**Hand-over note: plant air receiver**

I visited a firm that fits out compressor rooms. It wants a vertical compressed air receiver tank to stand between a 75 kW screw compressor and the plant main, storing air, smoothing the pulses and dropping out water and oil. It would take 500 a year.

**Duty**
- At least 2,100 litres, at 150 psi (10.3 bar); water test at 1.5 times that.
- ASME Section VIII Division 1, with 1.5 mm of wall left over for rust.
- 13 m³/min of free air. Air at -29 to 77 °C, wet, with oil mist.

**Getting it in**
- The way in is 1.2 m wide. The tank stands under cable trays 3.6 m above the floor.
- The hoist allows 850 kg for the empty tank. Riggers lift it upright on a two-leg sling, legs up to 30 degrees from plumb, using shackles with 28.6 mm pins. They want twice the weight allowed for.
- It is held to concrete by 5/8 in anchors, drilled once the tank is in place. Empty, it must stand a 1.5 kN sideways push 3 m up.

**Connections**
- Compressor line and plant main: 3 NPT.
- Pressure switch line and condensate separator: 3/4 NPT.
- Gauge, safety valve and hand drain are supplied with it. Nobody should have to reach underneath to drain it.

**Inspection**
- A person goes inside every year. The opening must be at least 12 x 16 in if oval, or 16 in if round.
- One fitter opens it with hand tools and lifts nothing over 20 kg.

**Cost**
- Factory cost under 2,800 dollars, valve and gauge included.

**Who makes it**
- A mid-sized pressure vessel works: machine shop, presses, paint line, plate cutting, test bay, rolls, brakes and most kinds of welding. Foundries, forges, moulders, head makers, rubber cutters and fittings stockists are within a day's drive.

---

**What the brief turns into**

1. **Loads.** At 1.03 MPa, a bore of 1,051 mm puts 1.03 × 0.867 m² = 890 kN on each head. Full of test water, the tank presses on the floor with (745 + 2,350) × 9.81 = 30 kN. Lifted at twice its weight, each sling leg pulls 745 × 9.81 / cos 30° = 8.4 kN, so I design for 8.5 kN.

**A body that fits between the door and the trays**

2. **Diameter: 42 in (1,067 mm).** A 48 in body is 1,219 mm wide and won't pass the 1.2 m way in. A 36 in body holding 2,100 l is 3.48 m over its heads and 3.75 m tall with drain room below, so it hits the trays. At 42 in, a 2,286 mm shell and two heads hold 0.867 × 2.362 + 0.304 = 2.35 m³.

3. **Wall: 7.94 mm vessel steel P355.** The cost aim decides this. X-raying every seam would allow thinner plate, but adds work to all 500 tanks. I leave the seams unfilmed and accept a joint efficiency of 0.7 in the long seam. With a design stress of 138 MPa, the shell needs 1.03 × 525.5 / (138 × 0.7 − 0.6) = 5.6 mm, which leaves 2.3 mm for rust. Plate of 6.35 mm would leave only 0.7 mm. Plate of 9.53 mm would bring the tank to about 873 kg, too much for the hoist.

4. **Heads: 2:1, from the same plate.** A shallow dished head, with its crown radius equal to the bore and a 6% knuckle, would need about 8.2 mm before rust. The 2:1 shape needs 4.6 mm. Both figures are for a head without a seam, which counts at 0.85. It is drawn with two arcs: crown 951 mm, knuckle 182 mm.

5. **Closing seams.** Both girth seams are welded from outside, since a welder could get in only through the manway. Each head has a 60 degree bevel with a 1.6 mm land, and a 4.76 mm steel strip behind the joint catches the melt. The price is a narrow ledge inside that can hold damp.

**A door that pressure keeps shut**

6. **Inside cover.** A round 406 mm cover bolted outside would put 133 kN on its bolts and need a heavy flange. A cover inside an oval opening is pressed shut by 100 kN, so two 3/4 in bolts need only seat the gasket. That saves weight, cost and the fitter's time.

7. **Oval, 406 x 305 mm, long axis level.** Hoop tension is twice the lengthwise tension, so the cut across its path should be the short one. The price is a deeper ring, because the shell curves away at the ends of the oval. The ring is 19 mm thick and 98.4 mm deep, which keeps the seat flat and clear of the shell.

8. **Cover: 9.53 mm plate with a 50 mm raised middle.** Left flat, even a disc as wide as the opening is high would reach 1.24 × 1.03 × 152.4² / 9.53² = 327 MPa, and pass its 355 MPa yield on test. The cover is 470 x 368 mm. Its short width passes along the 406 mm axis with 38 mm to spare.

9. **Bolts without holes.** Each square bolt head slides down into a slotted lug welded to the cover, so nothing pierces the cover. Pressed yokes bridge the opening. About 75 N m gives 20 kN a bolt.

10. **Staying centred.** At full pressure the gasket gives about 1 mm more and the bolts go slack. Four pads therefore hold the cover to about 1.9 mm of side play, and steps on the yokes reach 6 mm into the opening.

**Feet, lifting and drain**

11. **Skirt.** A 762 mm skirt sits on the crown of the lower head, inside the knuckle. It puts the drain port 258 mm above the floor. Four clips take the anchors and end 51 mm inside the body's outline. With the 1.5 kN push at 3 m, the tank's weight resists 7.31 × 0.381 = 2.8 of the 4.5 kN m. One far anchor 0.83 m away takes the rest, about 2.1 kN.

12. **Drain.** A pipe runs from the lowest point through a 114 mm skirt hole, with 33 mm clear, to a ball valve outside the tank's outline. On an 18 in pipe the lever would turn 38 mm inside the outline and reach 126 mm in when open. The pipe is therefore 24 in long: the lever turns 647.6 mm from the tank's middle and is 88 mm long, so its tip stays 647.6 − 88 − 533.4 = 26 mm outside. It opens toward the tank, so the hand stays behind the outlet. The price is a valve that stands out 147 mm at ankle height, so a U-bolt clamps the pipe to a plate welded to the skirt above and below the hole.

13. **Ports.** Air enters low on one side and leaves high at the back, away from the water. At full pressure 13 m³/min passes a 75 mm bore at 13 / 60 / 11.3 / 0.00442 = 4.3 m/s. Gauge and safety valve are also at the back, the gauge at 1,650 mm.

**How 500 a year are made**

- Shell: plasma cut with its openings, rolled, and seam welded from both sides. The seam is 45 degrees from the manway.
- Heads: spun, then bevelled on a lathe. The shape needs an even wall and a generous knuckle.
- Skirt, clips and nameplate bracket: laser cut, then rolled or bent, in mild steel, which is cheaper and carries no pressure. The stainless nameplate, the pads and the drain's mild steel clamp plate are laser cut; the lifting lugs are plasma cut.
- Manway ring and backing strips: rolled flat bar. The ring is stress relieved, then faced.
- Cover and yokes: pressed, which asks for sloped or arched forms and rounded corners.
- Bolt lugs: sawn bar, milled from one side. Handle: bent bar. Gasket: die cut neoprene.
- Bought: forged class 3000 half couplings, bolts, nuts, washers, plugs, drain fittings with their U-bolt, gauge, and the safety valve with its elbow.

**Order of assembly**

1. Roll and weld the shell; weld in the ring and side couplings; tack in the backing strips.
2. Weld a coupling into each head and the lifting lugs to the top one. Fit the heads and weld the girth seams.
3. Weld on skirt, clips, clamp plate, bracket and nameplate.
4. Weld lugs and pads to the cover, then the handle between the lugs. Cement on the gasket.
5. Pass the cover in edgewise; fit bolts, yokes, washers and nuts.
6. Water test, vent, tighten the nuts again, dry and paint.
7. Fit plugs, drain line and its clamp, safety valve and gauge.

**Check against the brief**

| Target | Verdict |
|---|---|
| 2,100 l | Met: about 2,350 l |
| 10.3 bar, test at 1.5 times | Plain shell wall met: 68 MPa working, of 138 × 0.7 = 97 allowed; 103 MPa on test, under its 355 MPa yield. Openings, cover, heads and welds: to be worked out before release, then tested |
| ASME VIII Division 1 | To be tested: weld procedures and water test |
| 1.5 mm for rust | Met in the plain shell wall (2.3 mm). Openings and cover: to be worked out with 1.5 mm gone. Heads after spinning: to be gauged, at least 4.6 + 1.5 = 6.1 mm |
| 1.2 m way in | Met: 1,087 mm over the inlet coupling, tank moved front first |
| 3.6 m trays | Met: 3,196 mm standing. The sling needs over 3.7 m, so the lift must be clear of the trays. Still open: the firm must say where it can lift, and how the tank is then moved under them |
| 850 kg | Met: 745 kg |
| 13 m³/min | Ports met: 4.3 m/s, under the 6 m/s usual in air mains. Safety valve: still to be chosen, with a certified flow of at least 13 m³/min |
| -29 to 77 °C, oil mist | To be tested: plate toughness and gasket |
| Connections | Met: 3 NPT and 3/4 NPT |
| Draining without reaching under | Met: the whole lever is outside the body's outline, by 26 mm when open. The valve stands out at ankle height. Clamped pipe against a kick: bending at the clamp to be worked out, then tested |
| Opening | Met at its nominal 12 x 16 in, with no margin: each ring's bore to be gauged |
| One fitter, 20 kg | Met: the cover with its fittings is about 13 kg; two nuts hold it |
| Anchors and 1.5 kN push | Push met: about 90 MPa in a clip, against a yield of 235. Drilling with the tank in place: to be tested, as the head leaves only about 380 mm of height over each slot. If drill and bit don't fit, the skirt must be taller; the trays leave 404 mm |
| Lifting at twice the weight | Lug met: 11 MPa beside the hole, of 138 allowed; the 28.6 mm pins pass its 32 mm hole. Head under it: estimated at up to 230 MPa. This local stress must be worked out before release, and a pad put under each lug if it is too high; then to be tested |
| 2,800 dollars | Not costed: plate, bought parts and hours must be added up before release. Served by unfilmed seams, one plate thickness for the body, the two-bolt manway and the mild steel support |

**Trade-offs I accept**

- The manway bolts go slack under pressure. They must be tightened again after the first filling, with the tank vented.
- The gasket is renewed at each opening.
- The lifting lugs are for an upright lift on two legs, never one leg alone.

design.py (build123d, millimetres) builds the pieces and their assembly, and ends with product, the parts list, where each made piece names the folder of its shop programs. Its other words: bodies: what moves as one, the first standing still; joins: how the copies of a body hold; joints: a tree, each at 0 in the pose drawn; after: joints that move first; holds_by: the pair that keeps a setting, or hand, or load; stops: copies that meet at the end of a range; order: each copy with the way it comes from, and how far; show: about six seconds of the product at work; comes_out: pulls right out; yearly: how many are made in a year; spec: the ratings, loads, sizes and flows of such a product; turn: leaves its place by turning; lead: screwed in along its way; fills: oil, gas, sand, potting or vacuum in a vessel, not drawn.

FILE: design.py
"""Vertical compressed air receiver: 42 in across, 621 gal, 150 psi."""
from math import acos, asin, atan2, cos, degrees, hypot, radians, sin, sqrt, tan

from build123d import *

IN = 25.4
BAR = 10.3  # 150 psi

# Pressure body; bearings run from +x, so the front is -90
TANK_R, SHELL_L, SEAM_Z = 21 * IN, 90 * IN, 23 * IN
WALL = 7.94  # 5/16 in plate
HEAD_FLANGE = 1.5 * IN
LONG_SEAM, CAP_W, CAP_H = -135, 14, 0.8  # ASME VIII UW-12 type 1: a square butt, fused right through by a submerged arc pass from each side, and its cap
VEE_DEPTH, VEE_ANGLE = 6.35, 60  # girth seams: the arc melts through the bevelled head's 1.6 land into the backing; no bead is drawn
BACKING_W, BACKING_T = 1.5 * IN, 4.76  # sprung into the shell before it is tacked
SNUG = 0.2  # between faces that are tacked together
WELD_GAP = 0.8  # each opening is so much larger a side; ring and couplings are tacked resting on its lower edge, and welded all round, inside and out

# Forged half couplings, ASME B16.11 class 3000: thread diameter, pitch, outside diameter, length, stand-out
# They come tapped NPT to ASME B1.20.1, tapering 1 in 16; the threads are drawn plain at the pipe's diameter
MAIN = (88.9, IN / 8, 108, 54, 20)  # 3 NPT
RELIEF = (48.26, IN / 11.5, 64, 39.5, 20)  # 1 1/2 NPT
SMALL = (26.67, IN / 14, 35, IN, IN - WALL)  # 3/4 NPT, flush inside so that it drains
GAUGE = (21.34, IN / 14, 28, 24, 12)  # 1/2 NPT
COUPLING_EDGE = 0.5
INLET, CONTROL, SPARE = (0, 1120), (-90, 1325), (-90, 2210)  # bearing, height
OUTLET, SAFETY, DIAL, NAMEPLATE = (90, 2600), (125, 2600), (90, 1650), (90, 1450)  # the service side, with the gauge at eye level

# Manway, 12 x 16 in
MANWAY_Z, OVAL_A, OVAL_B = 910, 8 * IN, 6 * IN
RING_T, RING_PROUD = 0.75 * IN, 15
RING_DEPTH = 98.4  # 4 in bar, faced by 1.6 on both edges
COVER_T, COVER_LAP = 9.53, 1.25 * IN
COVER_RISE, COVER_SLOPE, COVER_BEND, COVER_ROOT = 50, 60, 20, -7  # the raised middle
PAD_PLAY, PAD_BEARING, PAD_LAND, PAD_H, PAD_LEAD = 1.5, 45, 25, 35, 8  # four pads centre the cover in its ring
GASKET_T, GASKET_LAP, SQUEEZE = 6.35, 28, 0.12  # 65 Shore, squeezed by the bolts alone; 28% at full pressure
YOKE_X, YOKE_L, YOKE_W, YOKE_H, YOKE_EDGE = 92, 310, 57, 76, 16
YOKE_T, YOKE_TOE, YOKE_FLAT, YOKE_CROWN, YOKE_HOLE = 9.53, 22, 80, 80, 21
KEY_L, KEY_H = 236, 6  # a yoke's sides step into the ring, so that it can't swivel or slip while pressure unloads its bolt
LUG_W, LUG_L, LUG_H, LUG_WEB, LUG_CHANNEL, LUG_SLOT = 1.625 * IN, 2 * IN, IN, 11.4, 30, 22
HANDLE_D, HANDLE_SPAN, HANDLE_H, HANDLE_BEND = 15.875, 4.5 * IN, 56, 24  # 5/8 in bar
BOLT_D, BOLT_PITCH, BOLT_L, BOLT_THREAD = 0.75 * IN, IN / 10, 6 * IN, 1.75 * IN  # 3/4-10 UNC
BOLT_HEAD, BOLT_HEAD_H = 28.6, 13.3  # ASME B18.2.1 square head at its largest
BOLT_FORCE = 20000  # newtons, at 75 N m; tightened again, with the tank vented, once the water test has set the gasket
NUT_AF, NUT_H = 1.25 * IN, 18.7  # ASME B18.2.2 heavy hex
WASHER_D, WASHER_HOLE, WASHER_T = 37.3, 20.6, 3.4  # for a 3/4 in bolt

# Support, lifting, nameplate
SKIRT_R = 15 * IN
SKIRT_T, SKIRT_SEAM = 6.35, 112  # its seam lies between a clip and a hole
ACCESS_D, ACCESS_Z, ACCESS_BEARING = 4.5 * IN, 90, 45
CLIP_LEG, CLIP_W, CLIP_T, CLIP_BEND = 4 * IN, 3.5 * IN, 9.53, 12.7  # four clips, fillet welded across 2.6 of gap at their edges
SLOT_W, SLOT_L, SLOT_AT = 17.5, 27, 68  # 11/16 x 1 1/16 in, for 5/8 in anchors
EYE_T, EYE_LEAN = 19.05, 20
EYE_FOOT, EYE_H, EYE_R, EYE_HOLE = 120, 36, 36, 32
SLING_FORCE, SLING_LEAN = 8500, 30  # newtons in each of two legs, at twice the tank's weight
BRACKET_W, BRACKET_H, BRACKET_LEG, BRACKET_T = 150, 110, 30, 3.04
PLATE_W, PLATE_H, PLATE_T, PLATE_CORNER = 127, 89, 1.21, 5

# Bought fittings
SMALL_IN, RELIEF_IN = 14, 18  # thread engagement
PLUG_KEY, PLUG_SOCKET = 14.3, 8
PIPE_BORE, NIPPLE_L, PIPE_L = 18.8, 6 * IN, 24 * IN  # schedule 80, through a skirt hole, a little above its middle
CLAMP_ROD, CLAMP_SPAN, CLAMP_L, CLAMP_THREAD = (IN / 4, IN / 20), 1.375 * IN, 31, 0.75 * IN  # 1/4-20 U-bolt for 3/4 in pipe
CLAMP_W, CLAMP_H, CLAMP_EDGE, CLAMP_SLOT_W, CLAMP_SLOT_L = 50, 180, 12, 7.5, 15  # its plate bridges the skirt hole; the slots take up the pipe's height
CLAMP_AF, CLAMP_NUT_H, CLAMP_FLANGE, CLAMP_FLANGE_T = 11.1, 6, 15, 1.5
ELBOW_D, ELBOW_ARM = 36, 33  # ASME B16.3
STREET_D, STREET_BORE, STREET_ARM, STREET_TAIL, STREET_MALE = 60, 38, 49, 68, 26  # ASME B16.3
SAFETY_AF, SAFETY_D, SAFETY_H, SAFETY_CAP = 57, 54, 170, 24
VALVE_L, VALVE_AF, VALVE_D, VALVE_TOP = 66, 32, 42, 26
BALL_D, BALL_BORE, STEM_D, BALL_PLAY = 32, 19, 10, 0.05
LEVER_L, LEVER_W, LEVER_T, STOP_D = 80, 16, 3, 5
DIAL_D, DIAL_T, DIAL_RIM, DIAL_AF, DIAL_NECK, DIAL_TICKS, DIAL_SWEEP = 4 * IN, 32, 5, 22, 34, 31, 270


def two_arcs(a, b):
    """Large radius, small radius and the large arc's half angle of the oval that stands for an ellipse."""
    c = hypot(a, b)
    return c * (c + a - b) / (2 * b), c * (c - a + b) / (2 * a), degrees(atan2(b, a))


BORE_R = TANK_R - WALL
BACKING_R = BORE_R - SNUG
DISH = BORE_R / 2  # 2:1 head
CROWN_R, KNUCKLE_R, CROWN_ANGLE = two_arcs(BORE_R, DISH)
CROWN_Z = CROWN_R - DISH - HEAD_FLANGE  # the crown's centre, from the head's rim
HEAD_H = HEAD_FLANGE + DISH + WALL
VEE_W = VEE_DEPTH * tan(radians(VEE_ANGLE))
TOP_SEAM_Z = SEAM_Z + SHELL_L
OPENING_Z = WELD_GAP - SEAM_Z  # from a fitting's height to its opening's in the shell
POLE_R = SMALL[2] / 2 + SNUG
SKIRT_H = SEAM_Z + CROWN_Z - sqrt((CROWN_R + WALL) ** 2 - (SKIRT_R - SKIRT_T) ** 2)
OVAL_R, OVAL_END_R, OVAL_ANGLE = two_arcs(OVAL_A, OVAL_B)
SEAT_Y = RING_DEPTH - RING_PROUD - TANK_R
COVER_Z = -GASKET_T * (1 - SQUEEZE)  # these four run outward from the gasket seat
LUG_Z = COVER_Z + COVER_RISE
BOLT_Z = LUG_Z + LUG_H - LUG_WEB
YOKE_Z = RING_DEPTH + 0.1
SHELL_PORTS = [(MAIN, INLET), (MAIN, OUTLET), (RELIEF, SAFETY), (SMALL, CONTROL), (SMALL, SPARE), (GAUGE, DIAL)]
UP, DOWN = (Align.CENTER, Align.CENTER, Align.MIN), (Align.CENTER, Align.CENTER, Align.MAX)


def on_wall(bearing, z, out=0, r=TANK_R):
    """A place on the wall: its z points outward, its y upward."""
    return Rot(0, 0, bearing + 90) * Pos(0, -r - out, z) * Rot(90, 0, 0)


def oval(grow):
    """The manway's opening, grown all round."""
    with BuildSketch() as sketch:
        with BuildLine():
            for side, turn in ((1, 0), (-1, 180)):
                CenterArc((side * (OVAL_A - OVAL_END_R), 0), OVAL_END_R + grow, turn + OVAL_ANGLE - 90, 180 - 2 * OVAL_ANGLE)
                CenterArc((0, side * (OVAL_B - OVAL_R)), OVAL_R + grow, turn + 90 - OVAL_ANGLE, 2 * OVAL_ANGLE)
        make_face()
    return sketch.sketch


def oval_band(inner, outer, height):
    with BuildPart() as band:
        with BuildSketch():
            add(oval(outer))
            add(oval(inner), mode=Mode.SUBTRACT)
        extrude(amount=height)
    return band.part


def tube(outside, bore, length):
    with BuildPart() as part:
        Cylinder(outside / 2, length, align=UP)
        Hole(bore / 2)
    return part.part


def manway_opening():
    """Points round the ring's opening in the shell's bore: the angle from its middle in radians, and the height."""
    points = [edge @ (k / 6) for edge in oval(RING_T + WELD_GAP).wire().order_edges() for k in range(6)]
    return [(asin(p.X / BORE_R), p.Y) for p in points]


def make_shell():
    with BuildPart() as shell:
        with BuildSketch():
            Circle(TANK_R)
            with PolarLocations(TANK_R, 1, LONG_SEAM):
                Ellipse(CAP_H, CAP_W / 2)
            Circle(BORE_R, mode=Mode.SUBTRACT)
        extrude(amount=SHELL_L)
        for r in (TANK_R - RING_DEPTH, TANK_R + WALL):  # cut square in the flat, the opening fans out to a weld groove as it is rolled
            with BuildSketch(on_wall(-90, MANWAY_Z + OPENING_Z, r=r)):
                with BuildLine():
                    Spline([(r * tan(angle), z) for angle, z in manway_opening()], periodic=True)
                make_face()
        loft(mode=Mode.SUBTRACT)
        for port, (bearing, z) in SHELL_PORTS:
            with Locations(on_wall(bearing, z + OPENING_Z)):
                Hole(port[2] / 2 + WELD_GAP, 2 * WALL)
    return shell.part


def head_line(grow):
    """The head's inner face from pole to rim, grown outward."""
    with BuildLine() as line:
        CenterArc((0, CROWN_Z), CROWN_R + grow, -90, CROWN_ANGLE)
        knuckle = CenterArc((BORE_R - KNUCKLE_R, -HEAD_FLANGE), KNUCKLE_R + grow, CROWN_ANGLE - 90, 90 - CROWN_ANGLE)
        Line(knuckle @ 1, (BORE_R + grow, 0))
    return line.wire()


def make_head():
    """Its rim is at z = 0, and the dish hangs below."""
    with BuildPart() as head:
        with BuildSketch(Plane.XZ):
            with BuildLine():
                inner, outer = head_line(0), head_line(WALL)
                add([inner, outer])
                Line(inner @ 0, outer @ 0)
                Line(inner @ 1, outer @ 1)
            make_face()
            Polygon((TANK_R - VEE_DEPTH, 0), (TANK_R, -VEE_W), (TANK_R, 0), align=None, mode=Mode.SUBTRACT)
        revolve(axis=Axis.Z)
        with Locations((0, 0, WALL - HEAD_H + 1)):  # the coupling's weld fills this groove flush from inside, and leaves no crevice
            CounterSinkHole(POLE_R, POLE_R + VEE_DEPTH + 1, counter_sink_angle=90)
    return head.part


def make_backing_strip():
    return tube(2 * BACKING_R, 2 * (BACKING_R - BACKING_T), BACKING_W)


def coupling(thread, _pitch, outside, length, _stand_out):
    """Its mouth is at z = 0."""
    with BuildPart() as part:
        Cylinder(outside / 2, length, align=DOWN)
        Hole(thread / 2)
        chamfer(part.edges().filter_by(GeomType.CIRCLE), COUPLING_EDGE)
    return part.part


def make_main_coupling():
    return coupling(*MAIN)


def make_relief_coupling():
    return coupling(*RELIEF)


def make_small_coupling():
    return coupling(*SMALL)


def make_gauge_coupling():
    return coupling(*GAUGE)


def make_skirt():
    with BuildPart() as skirt:
        add(tube(2 * SKIRT_R, 2 * (SKIRT_R - SKIRT_T), SKIRT_H))
        spread = tan(ACCESS_D / (2 * SKIRT_R - SKIRT_T))  # round in the flat, the holes fan out as it is rolled
        for bearing in range(ACCESS_BEARING, 360, 90):
            for r in (SKIRT_R - 3 * SKIRT_T, SKIRT_R + SKIRT_T):
                with BuildSketch(on_wall(bearing, ACCESS_Z, r=r)):
                    Ellipse(ACCESS_D / 2, r * spread, rotation=90)
            loft(mode=Mode.SUBTRACT)
    return skirt.part


def make_anchor_clip():
    with BuildPart() as clip:
        with BuildSketch(Plane.XZ):
            with BuildLine():
                FilletPolyline((0, CLIP_LEG), (0, 0), (CLIP_LEG, 0), radius=CLIP_BEND + CLIP_T)
                FilletPolyline((CLIP_T, CLIP_LEG), (CLIP_T, CLIP_T), (CLIP_LEG, CLIP_T), radius=CLIP_BEND)
                Line((0, CLIP_LEG), (CLIP_T, CLIP_LEG))
                Line((CLIP_LEG, 0), (CLIP_LEG, CLIP_T))
            make_face()
        extrude(amount=CLIP_W / 2, both=True)
        with BuildSketch(), Locations((SLOT_AT, 0)):
            SlotOverall(SLOT_L, SLOT_W)
        extrude(amount=CLIP_T, mode=Mode.SUBTRACT)
    return clip.part


def make_lifting_lug():
    """Its foot follows the head's crown, which passes through the origin."""
    toe, crown = EYE_FOOT / 2, CROWN_R + WALL
    drop = crown - sqrt(crown**2 - toe**2)
    tangent = degrees(acos(EYE_R / hypot(toe, EYE_H + drop)) - atan2(EYE_H + drop, toe))
    with BuildPart() as lug:
        with BuildSketch():
            with BuildLine():
                foot = ThreePointArc((toe, -drop), (0, 0), (-toe, -drop))
                top = CenterArc((0, EYE_H), EYE_R, tangent, 180 - 2 * tangent)
                Line(foot @ 0, top @ 0)
                Line(foot @ 1, top @ 1)
            make_face()
            with Locations((0, EYE_H)):
                Circle(EYE_HOLE / 2, mode=Mode.SUBTRACT)
        extrude(amount=EYE_T / 2, both=True)
    return lug.part


def make_nameplate_bracket():
    """Its face is at z = 0, and its legs point down."""
    with BuildPart() as bracket:
        with BuildSketch(Plane.XZ):
            with BuildLine():
                for inset in (0, BRACKET_T):
                    x = BRACKET_W / 2 - inset
                    FilletPolyline((-x, -BRACKET_LEG), (-x, -inset), (x, -inset), (x, -BRACKET_LEG), radius=2 * BRACKET_T - inset)
                for side in (1, -1):
                    Line((side * x, -BRACKET_LEG), (side * BRACKET_W / 2, -BRACKET_LEG))
            make_face()
        extrude(amount=BRACKET_H / 2, both=True)
    return bracket.part


def make_nameplate():
    with BuildPart() as plate:
        with BuildSketch():
            RectangleRounded(PLATE_W, PLATE_H, PLATE_CORNER)
        extrude(amount=PLATE_T)
    return plate.part


def make_manway_ring():
    """The gasket seat is at z = 0."""
    return oval_band(0, RING_T, RING_DEPTH)


def cover_form(inset, lap):
    """What lies behind the cover's outer face or, one thickness in, its inner face."""
    with BuildPart() as form:
        with BuildSketch(Plane.XY.offset(-inset)):
            add(oval(lap))
        extrude(amount=-2 * COVER_T)
        with BuildSketch(Plane.XY.offset(-inset)):
            add(oval(COVER_ROOT - inset * tan(radians(COVER_SLOPE / 2))))
        extrude(amount=COVER_RISE, taper=90 - COVER_SLOPE)
        rim = form.faces().filter_by(Plane.XY).sort_by(Axis.Z)[1]
        fillet(rim.inner_wires()[0].edges(), COVER_BEND + inset)
        fillet(form.faces().sort_by(Axis.Z)[-1].edges(), COVER_BEND + COVER_T - inset)
    return form.part


def make_manway_cover():
    """The sealing face is at z = 0."""
    with BuildPart() as cover:
        add(cover_form(0, COVER_LAP))
        add(cover_form(COVER_T, 2 * COVER_LAP), mode=Mode.SUBTRACT)
    return cover.part


def make_centring_pad():
    """It stands on the flank of the cover's raised middle: x runs outward from the ring's bore, y from the sealing face."""
    slope = radians(COVER_SLOPE)
    with BuildPart() as pad:
        with BuildSketch() as flank:
            Polygon((COVER_ROOT, 0), (COVER_LAP, 0), (COVER_LAP, PAD_H), (COVER_ROOT - PAD_H / tan(slope), PAD_H), align=None)
            fillet(flank.vertices().group_by(Axis.Y)[0].sort_by(Axis.X)[0], COVER_BEND)
            Polygon((-PAD_PLAY, 0), (-PAD_PLAY, PAD_LAND), (-PAD_PLAY - PAD_LEAD, PAD_H), (-COVER_RISE, PAD_H), (-COVER_RISE, 0), align=None, mode=Mode.INTERSECT)
        extrude(amount=COVER_T / 2, both=True)
    return pad.part


def make_gasket():
    """At its free thickness. It sits round the pads, and contact cement keeps it on the cover while that is fitted."""
    return oval_band(-PAD_PLAY, GASKET_LAP, GASKET_T)


def make_bolt_lug():
    """The bolt's head slides down between its legs, which keep it from turning."""
    with BuildPart() as lug:
        Box(LUG_W, LUG_L, LUG_H, align=UP)
        Box(LUG_CHANNEL, LUG_L, LUG_H - LUG_WEB, align=UP, mode=Mode.SUBTRACT)
        with BuildSketch(), Locations((0, LUG_L / 2)):
            SlotCenterToCenter(LUG_L, LUG_SLOT, rotation=90)
        extrude(amount=LUG_H, mode=Mode.SUBTRACT)
    return lug.part


def make_handle():
    x = HANDLE_SPAN / 2
    with BuildPart() as handle:
        with BuildLine(Plane.XZ):
            FilletPolyline((-x, 0), (-x, HANDLE_H), (x, HANDLE_H), (x, 0), radius=HANDLE_BEND)
        with BuildSketch(), Locations((-x, 0)):
            Circle(HANDLE_D / 2)
        sweep()
    return handle.part


def yoke_form(inset, below):
    """What lies within the yoke's outer face or, one thickness in, its inner face."""
    slope = atan2(YOKE_H - YOKE_TOE, (YOKE_L - YOKE_FLAT) / 2)
    flat, top = YOKE_FLAT / 2 - inset * tan(slope / 2), YOKE_H - inset
    eave, low = flat + YOKE_L * cos(slope), top - YOKE_L * sin(slope)
    with BuildPart() as form:
        with BuildSketch(Plane.XY.offset(-below)):
            SlotOverall(YOKE_L - 2 * inset, YOKE_W - 2 * inset, rotation=90)
        extrude(amount=YOKE_H + below)
        with BuildSketch(Plane.YZ) as roof:
            Polygon((eave, low), (flat, top), (-flat, top), (-eave, low), align=None)
            fillet(roof.vertices().group_by(Axis.Y)[-1], YOKE_CROWN - inset)
        extrude(amount=YOKE_W, both=True, mode=Mode.INTERSECT)
        fillet(form.edges().filter_by(lambda e: e.bounding_box().min.Z > 1) - form.edges().filter_by(Axis.X), YOKE_EDGE - inset)
    return form.part


def make_yoke():
    """A pressed channel, arched and closed at its ends; its toes stand on z = 0."""
    with BuildPart() as yoke:
        add(yoke_form(0, KEY_H))
        add(yoke_form(YOKE_T, KEY_H + 1), mode=Mode.SUBTRACT)
        with GridLocations(0, KEY_L + YOKE_W, 1, 2):
            Box(2 * YOKE_W, YOKE_W, KEY_H, align=DOWN, mode=Mode.SUBTRACT)
        Hole(YOKE_HOLE / 2)
    return yoke.part


def make_bolt():
    with BuildPart() as bolt:
        Box(BOLT_HEAD, BOLT_HEAD, BOLT_HEAD_H, align=DOWN)
        Cylinder(BOLT_D / 2, BOLT_L, align=UP)
        chamfer(bolt.faces().sort_by(Axis.Z)[-1].edges(), BOLT_PITCH / 2)
    return bolt.part


def make_washer():
    return tube(WASHER_D, WASHER_HOLE, WASHER_T)


def make_nut():
    with BuildPart() as nut:
        with BuildSketch():
            RegularPolygon(NUT_AF / 2, 6, major_radius=False)
        extrude(amount=NUT_H)
        Cone(NUT_AF / 2 + 2 * NUT_H, NUT_AF / 2 - 1, NUT_H, align=UP, mode=Mode.INTERSECT)  # chamfered corners
        Hole(BOLT_D / 2)
    return nut.part


def make_plug():
    with BuildPart() as plug:
        Cylinder(SMALL[0] / 2, SMALL_IN, align=DOWN)
        with BuildSketch():
            RegularPolygon(PLUG_KEY / 2, 6, major_radius=False)
        extrude(amount=-PLUG_SOCKET, mode=Mode.SUBTRACT)
    return plug.part


def make_drain_nipple():
    return tube(SMALL[0], PIPE_BORE, NIPPLE_L)


def make_drain_pipe():
    return tube(SMALL[0], PIPE_BORE, PIPE_L)


def make_clamp_plate():
    """It stands edgewise on the skirt, beside the drain pipe: x runs outward, y along the skirt's height."""
    with BuildPart() as plate:
        with BuildSketch() as outline:
            Rectangle(CLAMP_W, CLAMP_H)
            fillet(outline.vertices().group_by(Axis.X)[-1], CLAMP_EDGE)
            with GridLocations(0, CLAMP_SPAN, 1, 2):
                SlotOverall(CLAMP_SLOT_L, CLAMP_SLOT_W, rotation=90, mode=Mode.SUBTRACT)
        extrude(amount=SKIRT_T)
    return plate.part


def make_pipe_clamp():
    """A U-bolt round a pipe that lies along x; its legs point up."""
    y, low = CLAMP_SPAN / 2, -(SMALL[0] + CLAMP_ROD[0]) / 2
    with BuildPart() as clamp:
        with BuildLine(Plane.YZ):
            FilletPolyline((-y, CLAMP_L), (-y, low), (y, low), (y, CLAMP_L), radius=y - 0.5)
        with BuildSketch(Plane.XY.offset(CLAMP_L)), Locations((0, -y)):
            Circle(CLAMP_ROD[0] / 2)
        sweep()
    return clamp.part


def make_clamp_nut():
    """Its flange bridges the plate's slot."""
    with BuildPart() as nut:
        Cylinder(CLAMP_FLANGE / 2, CLAMP_FLANGE_T, align=UP)
        with BuildSketch():
            RegularPolygon(CLAMP_AF / 2, 6, major_radius=False)
        extrude(amount=CLAMP_NUT_H)
        Hole(CLAMP_ROD[0] / 2)
    return nut.part


def elbow(outside, bore, arm, tail):
    """A bend from z = arm round to x = tail."""
    with BuildPart() as part:
        with BuildLine(Plane.XZ):
            FilletPolyline((0, arm), (0, 0), (tail, 0), radius=outside / 2 + 1)
        with BuildSketch(Plane.XY.offset(arm)):
            Circle(outside / 2)
            Circle(bore / 2, mode=Mode.SUBTRACT)
        sweep()
    return part.part


def make_drain_elbow():
    with BuildPart() as part:
        add(elbow(ELBOW_D, PIPE_BORE, ELBOW_ARM, ELBOW_ARM))
        with Locations(Plane.XY.offset(ELBOW_ARM), Plane.YZ.offset(ELBOW_ARM)):
            Hole(SMALL[0] / 2, SMALL_IN)
    return part.part


def make_street_elbow():
    with BuildPart() as part:
        add(elbow(STREET_D, STREET_BORE, STREET_ARM, STREET_TAIL - STREET_MALE))
        with Locations(Plane.XY.offset(STREET_ARM)):
            Hole(RELIEF[0] / 2, RELIEF_IN)
        with BuildSketch(Plane.YZ.offset(STREET_TAIL)):
            Circle(RELIEF[0] / 2)
            Circle(STREET_BORE / 2, mode=Mode.SUBTRACT)
        extrude(amount=-STREET_MALE)
    return part.part


def make_safety_valve():
    """Threaded inlet, hexagon, vented spring case, cap and test ring."""
    with BuildPart() as valve:
        Cylinder(RELIEF[0] / 2, SAFETY_CAP, align=UP)
        with BuildSketch(Plane.XY.offset(SAFETY_CAP)):
            RegularPolygon(SAFETY_AF / 2, 6, major_radius=False)
        extrude(amount=SAFETY_CAP)
        with Locations((0, 0, SAFETY_H)):
            Cylinder(SAFETY_D / 2, SAFETY_H - 2 * SAFETY_CAP, align=DOWN)
            Cylinder(SAFETY_CAP / 2, SAFETY_CAP, align=UP)
        with Locations((0, 0, SAFETY_H + 1.5 * SAFETY_CAP)):
            Torus(0.75 * SAFETY_CAP, 1.5, rotation=(90, 0, 0))
        with Locations(*[on_wall(90 * k, 3 * SAFETY_CAP, r=SAFETY_D / 2) for k in range(4)]):
            Hole(SAFETY_CAP / 2, SAFETY_CAP / 2)
        Cylinder(STREET_BORE / 2, SAFETY_CAP, align=UP, mode=Mode.SUBTRACT)
    return valve.part


def make_pressure_gauge():
    """Threaded stem, spanner flats, case, scale and pointer."""
    scale_r = DIAL_D / 2 - 2 * DIAL_RIM
    with BuildPart() as gauge:
        add(tube(GAUGE[0], DIAL_RIM, DIAL_NECK))
        with Locations((0, 0, DIAL_NECK)):
            Box(DIAL_AF, DIAL_AF, SMALL_IN, align=DOWN)
            Cylinder(DIAL_D / 2, DIAL_T, align=UP)
        dial = Plane.XY.offset(DIAL_NECK + DIAL_T - DIAL_RIM)
        with Locations(dial):
            Cylinder(DIAL_D / 2 - DIAL_RIM, DIAL_RIM, align=UP, mode=Mode.SUBTRACT)
        with BuildSketch(dial), PolarLocations(scale_r, DIAL_TICKS, 90 - DIAL_SWEEP / 2, DIAL_SWEEP, endpoint=True):
            Rectangle(DIAL_RIM, 1)
        extrude(amount=-0.3, mode=Mode.SUBTRACT)
        with BuildSketch(dial.rotated((0, 0, 90 + DIAL_SWEEP / 2))):
            Polygon((-DIAL_RIM, 2), (-DIAL_RIM, -2), (scale_r - DIAL_RIM, 0), align=None)
        extrude(amount=1)
    return gauge.part


def make_drain_valve():
    """Its passage runs along x; two studs stop the lever."""
    with BuildPart() as valve:
        with BuildSketch(Plane.YZ):
            RegularPolygon(VALVE_AF / 2, 6, major_radius=False)
        extrude(amount=VALVE_L / 2, both=True)
        with Locations((0, 0, VALVE_TOP)):
            Cylinder(VALVE_D / 2, VALVE_TOP + VALVE_D / 2, align=DOWN)
            beside = (LEVER_W + STOP_D) / 2
            with Locations((-beside, beside), (beside, -beside)):
                Cylinder(STOP_D / 2, LEVER_T, align=UP)
        Sphere(BALL_D / 2, mode=Mode.SUBTRACT)
        Cylinder(STEM_D / 2, VALVE_TOP, align=UP, mode=Mode.SUBTRACT)
        with Locations(Plane.YZ.offset(VALVE_L / 2), (-Plane.YZ).offset(VALVE_L / 2)):
            CounterBoreHole(BALL_BORE / 2, SMALL[0] / 2, SMALL_IN, VALVE_L / 2)
    return valve.part


def make_drain_lever():
    """Ball, stem and lever, shut."""
    with BuildPart() as lever:
        Sphere(BALL_D / 2 - BALL_PLAY)
        Cylinder(STEM_D / 2 - BALL_PLAY, VALVE_TOP + 2 * LEVER_T, align=UP)
        with BuildSketch(Plane.XY.offset(VALVE_TOP + 4 * BALL_PLAY)), Locations((0, LEVER_L / 2)):
            SlotCenterToCenter(LEVER_L, LEVER_W, rotation=90)
        extrude(amount=LEVER_T)
        Cylinder(BALL_BORE / 2, BALL_D, rotation=(90, 0, 0), mode=Mode.SUBTRACT)
    return lever.part


MANWAY = on_wall(-90, MANWAY_Z, RING_PROUD - RING_DEPTH)
YOKES = [MANWAY * Pos(x, 0) for x in (-YOKE_X, YOKE_X)]
PADS = [MANWAY * Rot(0, 0, turn) * Pos(OVAL_A - OVAL_END_R, 0, COVER_Z) * Rot(0, 0, side * PAD_BEARING) * Pos(OVAL_END_R, 0) * Rot(90, 0, 0)
        for turn in (0, 180) for side in (1, -1)]
DRAIN_Z = SEAM_Z - HEAD_H - SMALL[4]
DRAIN_ELBOW = Rot(0, 0, ACCESS_BEARING) * Pos(0, 0, DRAIN_Z + 2 * SMALL_IN - NIPPLE_L - ELBOW_ARM)
DRAIN_CLAMP = DRAIN_ELBOW * Pos(sqrt(SKIRT_R**2 - (SMALL[0] / 2) ** 2) + CLAMP_W / 2, 0) * Rot(-90, 0, 0)  # on the pipe's axis, just outside the skirt
# The stem is level, so the lever can't unscrew the line; it opens toward the tank, so the hand stays behind the outlet
DRAIN_VALVE = DRAIN_ELBOW * Pos(ELBOW_ARM - 2 * SMALL_IN + PIPE_L + VALVE_L / 2, 0) * Rot(90, 180, 0)

if __name__ == "__main__":
    head, strip, clip, eye = make_head(), make_backing_strip(), make_anchor_clip(), make_lifting_lug()
    main, small, plug, pad = make_main_coupling(), make_small_coupling(), make_plug(), make_centring_pad()
    lug, yoke, bolt, washer, nut = make_bolt_lug(), make_yoke(), make_bolt(), make_washer(), make_nut()
    clamp_nut = make_clamp_nut()
    spare_ports = [on_wall(*CONTROL, SMALL[4]), on_wall(*SPARE, SMALL[4]), Pos(0, 0, TOP_SEAM_Z + HEAD_H + SMALL[4])]
    crown = Pos(0, 0, TOP_SEAM_Z - CROWN_Z) * Rot(0, 0, 90)
    nameplate = on_wall(*NAMEPLATE, BRACKET_LEG, sqrt(TANK_R**2 - (BRACKET_W / 2 - BRACKET_T) ** 2))
    street = on_wall(*SAFETY, RELIEF[4] - RELIEF_IN + STREET_TAIL) * Rot(-90, 0, 90)
    assembly = Compound(children=[
        Pos(0, 0, SEAM_Z) * make_shell(),  # Shell-1
        Pos(0, 0, SEAM_Z) * head,  # Head-1
        Pos(0, 0, TOP_SEAM_Z) * Rot(180, 0, 0) * head,  # Head-2
        *[Pos(0, 0, z - BACKING_W / 2) * strip for z in (SEAM_Z, TOP_SEAM_Z)],  # Backing strip
        *[on_wall(*at, MAIN[4]) * main for at in (INLET, OUTLET)],  # Main coupling
        on_wall(*SAFETY, RELIEF[4]) * make_relief_coupling(),  # Relief coupling-1
        on_wall(*DIAL, GAUGE[4]) * make_gauge_coupling(),  # Gauge coupling-1
        *[at * small for at in spare_ports],  # Small coupling
        Pos(0, 0, DRAIN_Z) * Rot(180, 0, 0) * small,  # Small coupling-4
        Location() * make_skirt(),  # Skirt-1
        *[at * clip for at in PolarLocations(SKIRT_R, 4)],  # Anchor clip
        DRAIN_CLAMP * Pos(0, 0, SMALL[0] / 2) * make_clamp_plate(),  # Clamp plate-1
        crown * Rot(0, -EYE_LEAN, 0) * Pos(0, 0, CROWN_R + WALL) * Rot(90, 0, 0) * eye,  # Lifting lug-1
        crown * Rot(0, EYE_LEAN, 0) * Pos(0, 0, CROWN_R + WALL) * Rot(90, 0, 0) * eye,  # Lifting lug-2
        nameplate * make_nameplate_bracket(),  # Nameplate bracket-1
        nameplate * make_nameplate(),  # Nameplate-1
        MANWAY * make_manway_ring(),  # Manway ring-1
        MANWAY * Pos(0, 0, COVER_Z) * make_manway_cover(),  # Manway cover-1
        *[at * pad for at in PADS],  # Centring pad
        MANWAY * Pos(0, 0, COVER_Z) * make_gasket(),  # Gasket-1
        MANWAY * Pos(0, 0, LUG_Z) * make_handle(),  # Handle-1
        *[at * Pos(0, 0, LUG_Z) * lug for at in YOKES],  # Bolt lug
        *[at * Pos(0, 0, BOLT_Z) * bolt for at in YOKES],  # Bolt
        *[at * Pos(0, 0, YOKE_Z) * yoke for at in YOKES],  # Yoke
        *[at * Pos(0, 0, YOKE_Z + YOKE_H) * washer for at in YOKES],  # Washer
        *[at * Pos(0, 0, YOKE_Z + YOKE_H + WASHER_T) * nut for at in YOKES],  # Nut
        *[at * plug for at in spare_ports],  # Plug
        DRAIN_ELBOW * Pos(0, 0, ELBOW_ARM - SMALL_IN) * make_drain_nipple(),  # Drain nipple-1
        DRAIN_ELBOW * make_drain_elbow(),  # Drain elbow-1
        DRAIN_ELBOW * Pos(ELBOW_ARM - SMALL_IN, 0) * Rot(0, 90, 0) * make_drain_pipe(),  # Drain pipe-1
        DRAIN_VALVE * make_drain_valve(),  # Drain valve-1
        DRAIN_VALVE * make_drain_lever(),  # Drain lever-1
        DRAIN_CLAMP * make_pipe_clamp(),  # Pipe clamp-1
        *[DRAIN_CLAMP * Pos(0, side * CLAMP_SPAN / 2, SMALL[0] / 2 + SKIRT_T) * clamp_nut for side in (1, -1)],  # Clamp nut
        street * make_street_elbow(),  # Street elbow-1
        street * Pos(0, 0, STREET_ARM - RELIEF_IN) * make_safety_valve(),  # Safety valve-1
        on_wall(*DIAL, GAUGE[4] - SMALL_IN) * make_pressure_gauge(),  # Pressure gauge-1
    ])

VESSEL, MILD = "pressure vessel steel P355", "mild steel S235"
STAINLESS, NEOPRENE = "stainless steel 304", "rubber CR"
IRON = "ductile iron"
PAINT, BARE = "#d9d6c8 paint", "blackened steel"
NUT_OFF = 16 * 360  # sixteen turns run a nut clear of its bolt
COVER_IN, EDGEWISE, EDGEWISE_ANGLE = 350, [-1, 1, -1], 120  # pushed in and turned so, the cover lies edgewise to its ring
SWING = 300  # by hand, it is tipped in about a line so far below its middle, lifted with a quarter turn and drawn out


def made(name, material, finish=PAINT, **more):
    return {name: {"folder": name.lower().replace(" ", "_"), "material": material, "finish": finish, **more}}


def bought(name, what, material, finish, *threads):
    return {name: {"bought": what, "material": material, "finish": finish, "threads": list(threads)}}


def thread(male, size, start, end, axis=(0, 0, 1)):
    return {"male": male, "d": size[0], "pitch": size[1], "from": [start * v for v in axis], "to": [end * v for v in axis]}


def half_coupling(name, size, port):
    return bought(name, f"forged half coupling {size} NPT, class 3000, SA-105", "steel", PAINT, thread(False, port, 0, -port[3]))


def way(bearing):
    return [cos(radians(bearing)), sin(radians(bearing)), 0]


def put(copies, direction, travel):
    return {"put": copies, "from": direction, "travel": travel}


X, OUT, ABOVE, BELOW, UNC = [1, 0, 0], [0, -1, 0], [0, 0, 1], [0, 0, -1], (BOLT_D, BOLT_PITCH)
PAD_COPIES = [f"Centring pad-{k}" for k in (1, 2, 3, 4)]
WELDS = {
    "Shell-1": ["Head-1", "Head-2", "Backing strip-1", "Backing strip-2", "Manway ring-1", "Main coupling-1", "Main coupling-2",
                "Relief coupling-1", "Gauge coupling-1", "Small coupling-1", "Small coupling-2", "Nameplate bracket-1"],
    "Head-1": ["Backing strip-1", "Small coupling-4", "Skirt-1"],
    "Head-2": ["Backing strip-2", "Small coupling-3", "Lifting lug-1", "Lifting lug-2"],
    "Skirt-1": [*[f"Anchor clip-{k}" for k in (1, 2, 3, 4)], "Clamp plate-1"],
    "Nameplate bracket-1": ["Nameplate-1"],
    "Manway cover-1": ["Bolt lug-1", "Bolt lug-2", "Handle-1", *PAD_COPIES],
}  # seams by submerged arc, fillets by gas metal arc, the nameplate tacked

product = {
    "name": "Vertical compressed air receiver tank",
    "yearly": 500,
    "pieces": {
        **made("Shell", VESSEL, inside=BARE), **made("Head", VESSEL, inside=BARE), **made("Backing strip", MILD, "steel"),
        **half_coupling("Main coupling", "3", MAIN), **half_coupling("Relief coupling", "1 1/2", RELIEF),
        **half_coupling("Small coupling", "3/4", SMALL), **half_coupling("Gauge coupling", "1/2", GAUGE),
        **made("Skirt", MILD, inside=BARE), **made("Anchor clip", MILD), **made("Clamp plate", MILD), **made("Lifting lug", VESSEL),
        **made("Nameplate bracket", MILD), **made("Nameplate", STAINLESS, "stainless steel"),
        **made("Manway ring", VESSEL), **made("Manway cover", VESSEL), **made("Gasket", NEOPRENE, "black rubber"),
        **made("Handle", MILD), **made("Bolt lug", VESSEL), **made("Centring pad", VESSEL), **made("Yoke", VESSEL),
        **bought("Bolt", "square head bolt 3/4-10 x 6", "steel", PAINT, thread(True, UNC, BOLT_L - BOLT_THREAD, BOLT_L)),
        **bought("Washer", "flat washer 3/4", "steel", PAINT),
        **bought("Nut", "heavy hex nut 3/4-10", "steel", PAINT, thread(False, UNC, 0, NUT_H)),
        **bought("Plug", "hex socket pipe plug 3/4 NPT", "steel", "blackened steel", thread(True, SMALL, 0, -SMALL_IN)),
        **bought("Drain nipple", "pipe nipple 3/4 NPT x 6, schedule 80", "steel", "zinc steel", thread(True, SMALL, 0, SMALL_IN), thread(True, SMALL, NIPPLE_L - SMALL_IN, NIPPLE_L)),
        **bought("Drain pipe", "pipe nipple 3/4 NPT x 24, schedule 80", "steel", "zinc steel", thread(True, SMALL, 0, SMALL_IN), thread(True, SMALL, PIPE_L - SMALL_IN, PIPE_L)),
        **bought("Drain elbow", "elbow 3/4 NPT", IRON, "zinc steel", thread(False, SMALL, ELBOW_ARM - SMALL_IN, ELBOW_ARM), thread(False, SMALL, ELBOW_ARM - SMALL_IN, ELBOW_ARM, X)),
        **bought("Drain valve", "ball valve 3/4 NPT 40 bar", "brass", "brass", *[thread(False, SMALL, k * (VALVE_L / 2 - SMALL_IN), k * VALVE_L / 2, X) for k in (1, -1)]),
        **bought("Drain lever", "ball valve 3/4 NPT 40 bar", STAINLESS, "stainless steel"),
        **bought("Pipe clamp", "u-bolt 1/4-20 for 3/4 in pipe", "steel", "zinc steel",
                 *[thread(True, CLAMP_ROD, 0, 0) | {"from": [0, y, CLAMP_L - CLAMP_THREAD], "to": [0, y, CLAMP_L]} for y in (CLAMP_SPAN / 2, -CLAMP_SPAN / 2)]),
        **bought("Clamp nut", "hex flange nut 1/4-20", "steel", "zinc steel", thread(False, CLAMP_ROD, 0, CLAMP_NUT_H)),
        **bought("Street elbow", "street elbow 1 1/2 NPT", IRON, "zinc steel", thread(False, RELIEF, STREET_ARM - RELIEF_IN, STREET_ARM), thread(True, RELIEF, STREET_TAIL - RELIEF_IN, STREET_TAIL, X)),
        **bought("Safety valve", "spring safety relief valve 1 1/2 NPT, set at 150 psi", "brass", "brass", thread(True, RELIEF, 0, RELIEF_IN)),
        **bought("Pressure gauge", "pressure gauge 4 in, 0 to 300 psi, 1/2 NPT back connection", STAINLESS, "stainless steel", thread(True, GAUGE, 0, SMALL_IN)),
    },
    "bodies": {  # once the nuts are off, the bolts lie loose in their lugs and the washers on their yokes
        "tank": ["Shell-1"],
        "cover": ["Manway cover-1", "Gasket-1", "Handle-1", "Bolt lug-1", "Bolt lug-2", "Bolt-1", "Bolt-2", *PAD_COPIES],
        **{f"yoke {k}": [f"Yoke-{k}", f"Washer-{k}"] for k in (1, 2)},
        **{f"nut {k}": [f"Nut-{k}"] for k in (1, 2)},
        "lever": ["Drain lever-1"],
    },
    "joins": [*[[a, b, "weld"] for a, others in WELDS.items() for b in others], ["Gasket-1", "Manway cover-1", "glue"]],
    "joints": [
        # Turned edgewise, the cover is then drawn out through its ring, as in the order; nuts and yokes are laid aside
        {"name": "cover", "type": "turn-slide", "on": "tank", "moves": "cover", "at": list(MANWAY.position), "axis": [0, 1, 0], "about": EDGEWISE,
         "range": {"slide": [0, COVER_IN], "turn": [0, EDGEWISE_ANGLE]}, "comes_out": True,
         "after": {"nut 1": NUT_OFF, "nut 2": NUT_OFF, "cover.slide": COVER_IN}, "holds_by": ["Nut-1", "Washer-1"]},
        *[{"name": f"nut {k}", "type": "screw", "on": "cover", "moves": f"nut {k}", "at": list(at.position), "axis": OUT, "pitch": BOLT_PITCH,
           "range": [0, NUT_OFF], "comes_out": True} for k, at in enumerate(YOKES, 1)],
        *[{"name": f"yoke {k}", "type": "slide", "on": "tank", "moves": f"yoke {k}", "at": list(at.position), "axis": OUT, "range": [0, 120],
           "comes_out": True, "after": {f"nut {k}": NUT_OFF}} for k, at in enumerate(YOKES, 1)],
        {"name": "drain", "type": "hinge", "on": "tank", "moves": "lever", "at": list(DRAIN_VALVE.position), "axis": list(-Plane(DRAIN_VALVE).z_dir),
         "range": [0, 90], "holds_by": ["Drain lever-1", "Drain valve-1"]},
    ],
    "stops": [{"joint": "drain", "at": at, "between": ["Drain lever-1", "Drain valve-1"]} for at in (0, 90)],
    "order": [
        {"put": ["Shell-1"]},
        put(["Manway ring-1", "Small coupling-1", "Small coupling-2"], OUT, 120),
        put(["Main coupling-1"], way(INLET[0]), 60),
        put(["Main coupling-2", "Gauge coupling-1"], way(OUTLET[0]), 60),
        put(["Relief coupling-1"], way(SAFETY[0]), 60),
        put(["Backing strip-1"], BELOW, 40),
        put(["Backing strip-2"], ABOVE, 40),
        {"group": "lower head", "steps": [{"put": ["Head-1"]}, put(["Small coupling-4"], BELOW, 30)]},
        put(["@lower head"], BELOW, 60),
        {"group": "top head", "steps": [{"put": ["Head-2"]}, put(["Small coupling-3", "Lifting lug-1", "Lifting lug-2"], ABOVE, 100)]},
        put(["@top head"], ABOVE, 60),
        put(["Skirt-1"], BELOW, 150),
        *[put([f"Anchor clip-{k + 1}"], way(90 * k), 200) for k in range(4)],
        put(["Clamp plate-1"], way(ACCESS_BEARING), 150),
        put(["Nameplate bracket-1"], way(NAMEPLATE[0]), 60),
        put(["Nameplate-1"], way(NAMEPLATE[0]), 30),
        # The lugs are welded along both sides before the handle stands between them
        {"group": "cover", "steps": [{"put": ["Manway cover-1"]}, put(["Bolt lug-1", "Bolt lug-2", *PAD_COPIES], OUT, 70),
                                     put(["Handle-1"], OUT, 40), put(["Gasket-1"], OUT, 120)]},
        {"put": ["@cover"], "turn": {"at": [0, SEAT_Y, MANWAY_Z - SWING], "axis": X, "angle": -90},
         "lead": 4 * SWING, "at": [0, SEAT_Y + SWING, MANWAY_Z], "path": [[0, 0, SWING], [0, -800, 0]]},
        {"put": ["Bolt-1", "Bolt-2"], "path": [[0, 0, 50], [0, -120, 0]]},
        put(["Yoke-1", "Yoke-2"], OUT, 120),
        put(["Washer-1", "Washer-2"], OUT, 40),
        put(["Nut-1", "Nut-2"], OUT, 40),
        put(["Plug-1", "Plug-2"], OUT, 40),
        put(["Plug-3"], ABOVE, 40),
        put(["Drain nipple-1"], BELOW, 300),
        put(["Drain elbow-1"], BELOW, 150),
        put(["Drain pipe-1"], way(ACCESS_BEARING), 600),
        put(["Drain valve-1", "Drain lever-1"], way(ACCESS_BEARING), 160),
        put(["Pipe clamp-1"], way(ACCESS_BEARING - 90), 60),
        put(["Clamp nut-1", "Clamp nut-2"], way(ACCESS_BEARING + 90), 30),
        put(["Street elbow-1"], way(SAFETY[0]), 40),
        put(["Safety valve-1"], ABOVE, 400),
        put(["Pressure gauge-1"], way(DIAL[0]), 60),
    ],
    "show": [
        {"move": {"drain": 90}, "seconds": 1},
        {"move": {"nut 1": NUT_OFF, "nut 2": NUT_OFF}, "seconds": 1.5},
        {"move": {"yoke 1": 120, "yoke 2": 120}, "seconds": 1},
        {"move": {"cover.slide": COVER_IN}, "seconds": 1.5},
        {"move": {"cover.turn": EDGEWISE_ANGLE}, "seconds": 1},
    ],
    "fills": [{"in": "Shell-1", "of": "compressed air", "litres": 2350}],
    "spec": {
        "size": [None, None, 126 * IN],
        "grams": 745000,
        "celsius": [-29, 77],
        "mates": [["Main coupling-1", "3 NPT"], ["Main coupling-2", "3 NPT"], ["Relief coupling-1", "1 1/2 NPT"],
                  *[[f"Small coupling-{k}", "3/4 NPT"] for k in (1, 2, 3, 4)],
                  ["Drain valve-1", "3/4 NPT"]],  # its outlet takes the line to the plant's condensate separator
        "loads": [*[{"in": copy, "bar": BAR} for copy in ("Shell-1", "Head-1", "Head-2", "Manway cover-1")],
                  *[{"on": f"Yoke-{k}", "newtons": BOLT_FORCE, "way": [0, 1, 0], "at": list((at * Pos(0, 0, YOKE_Z + YOKE_H)).position)}
                    for k, at in enumerate(YOKES, 1)],
                  *[{"on": f"Lifting lug-{k}", "newtons": SLING_FORCE, "way": [0, side * sin(radians(SLING_LEAN)), cos(radians(SLING_LEAN))]}
                    for k, side in ((1, 1), (2, -1))]],
        "flows": [
            {"of": "air", "bar": BAR, "in": list(on_wall(*INLET).position), "out": list(on_wall(*OUTLET).position), "bore": 75},
            {"of": "water", "bar": BAR, "in": [0, 0, DRAIN_Z + SMALL[3]], "out": list((DRAIN_VALVE * Pos(3 - VALVE_L / 2, 0)).position),
             "open": {"drain": 90}, "shut": {"drain": 0}, "bore": 15},
        ],
    },
}
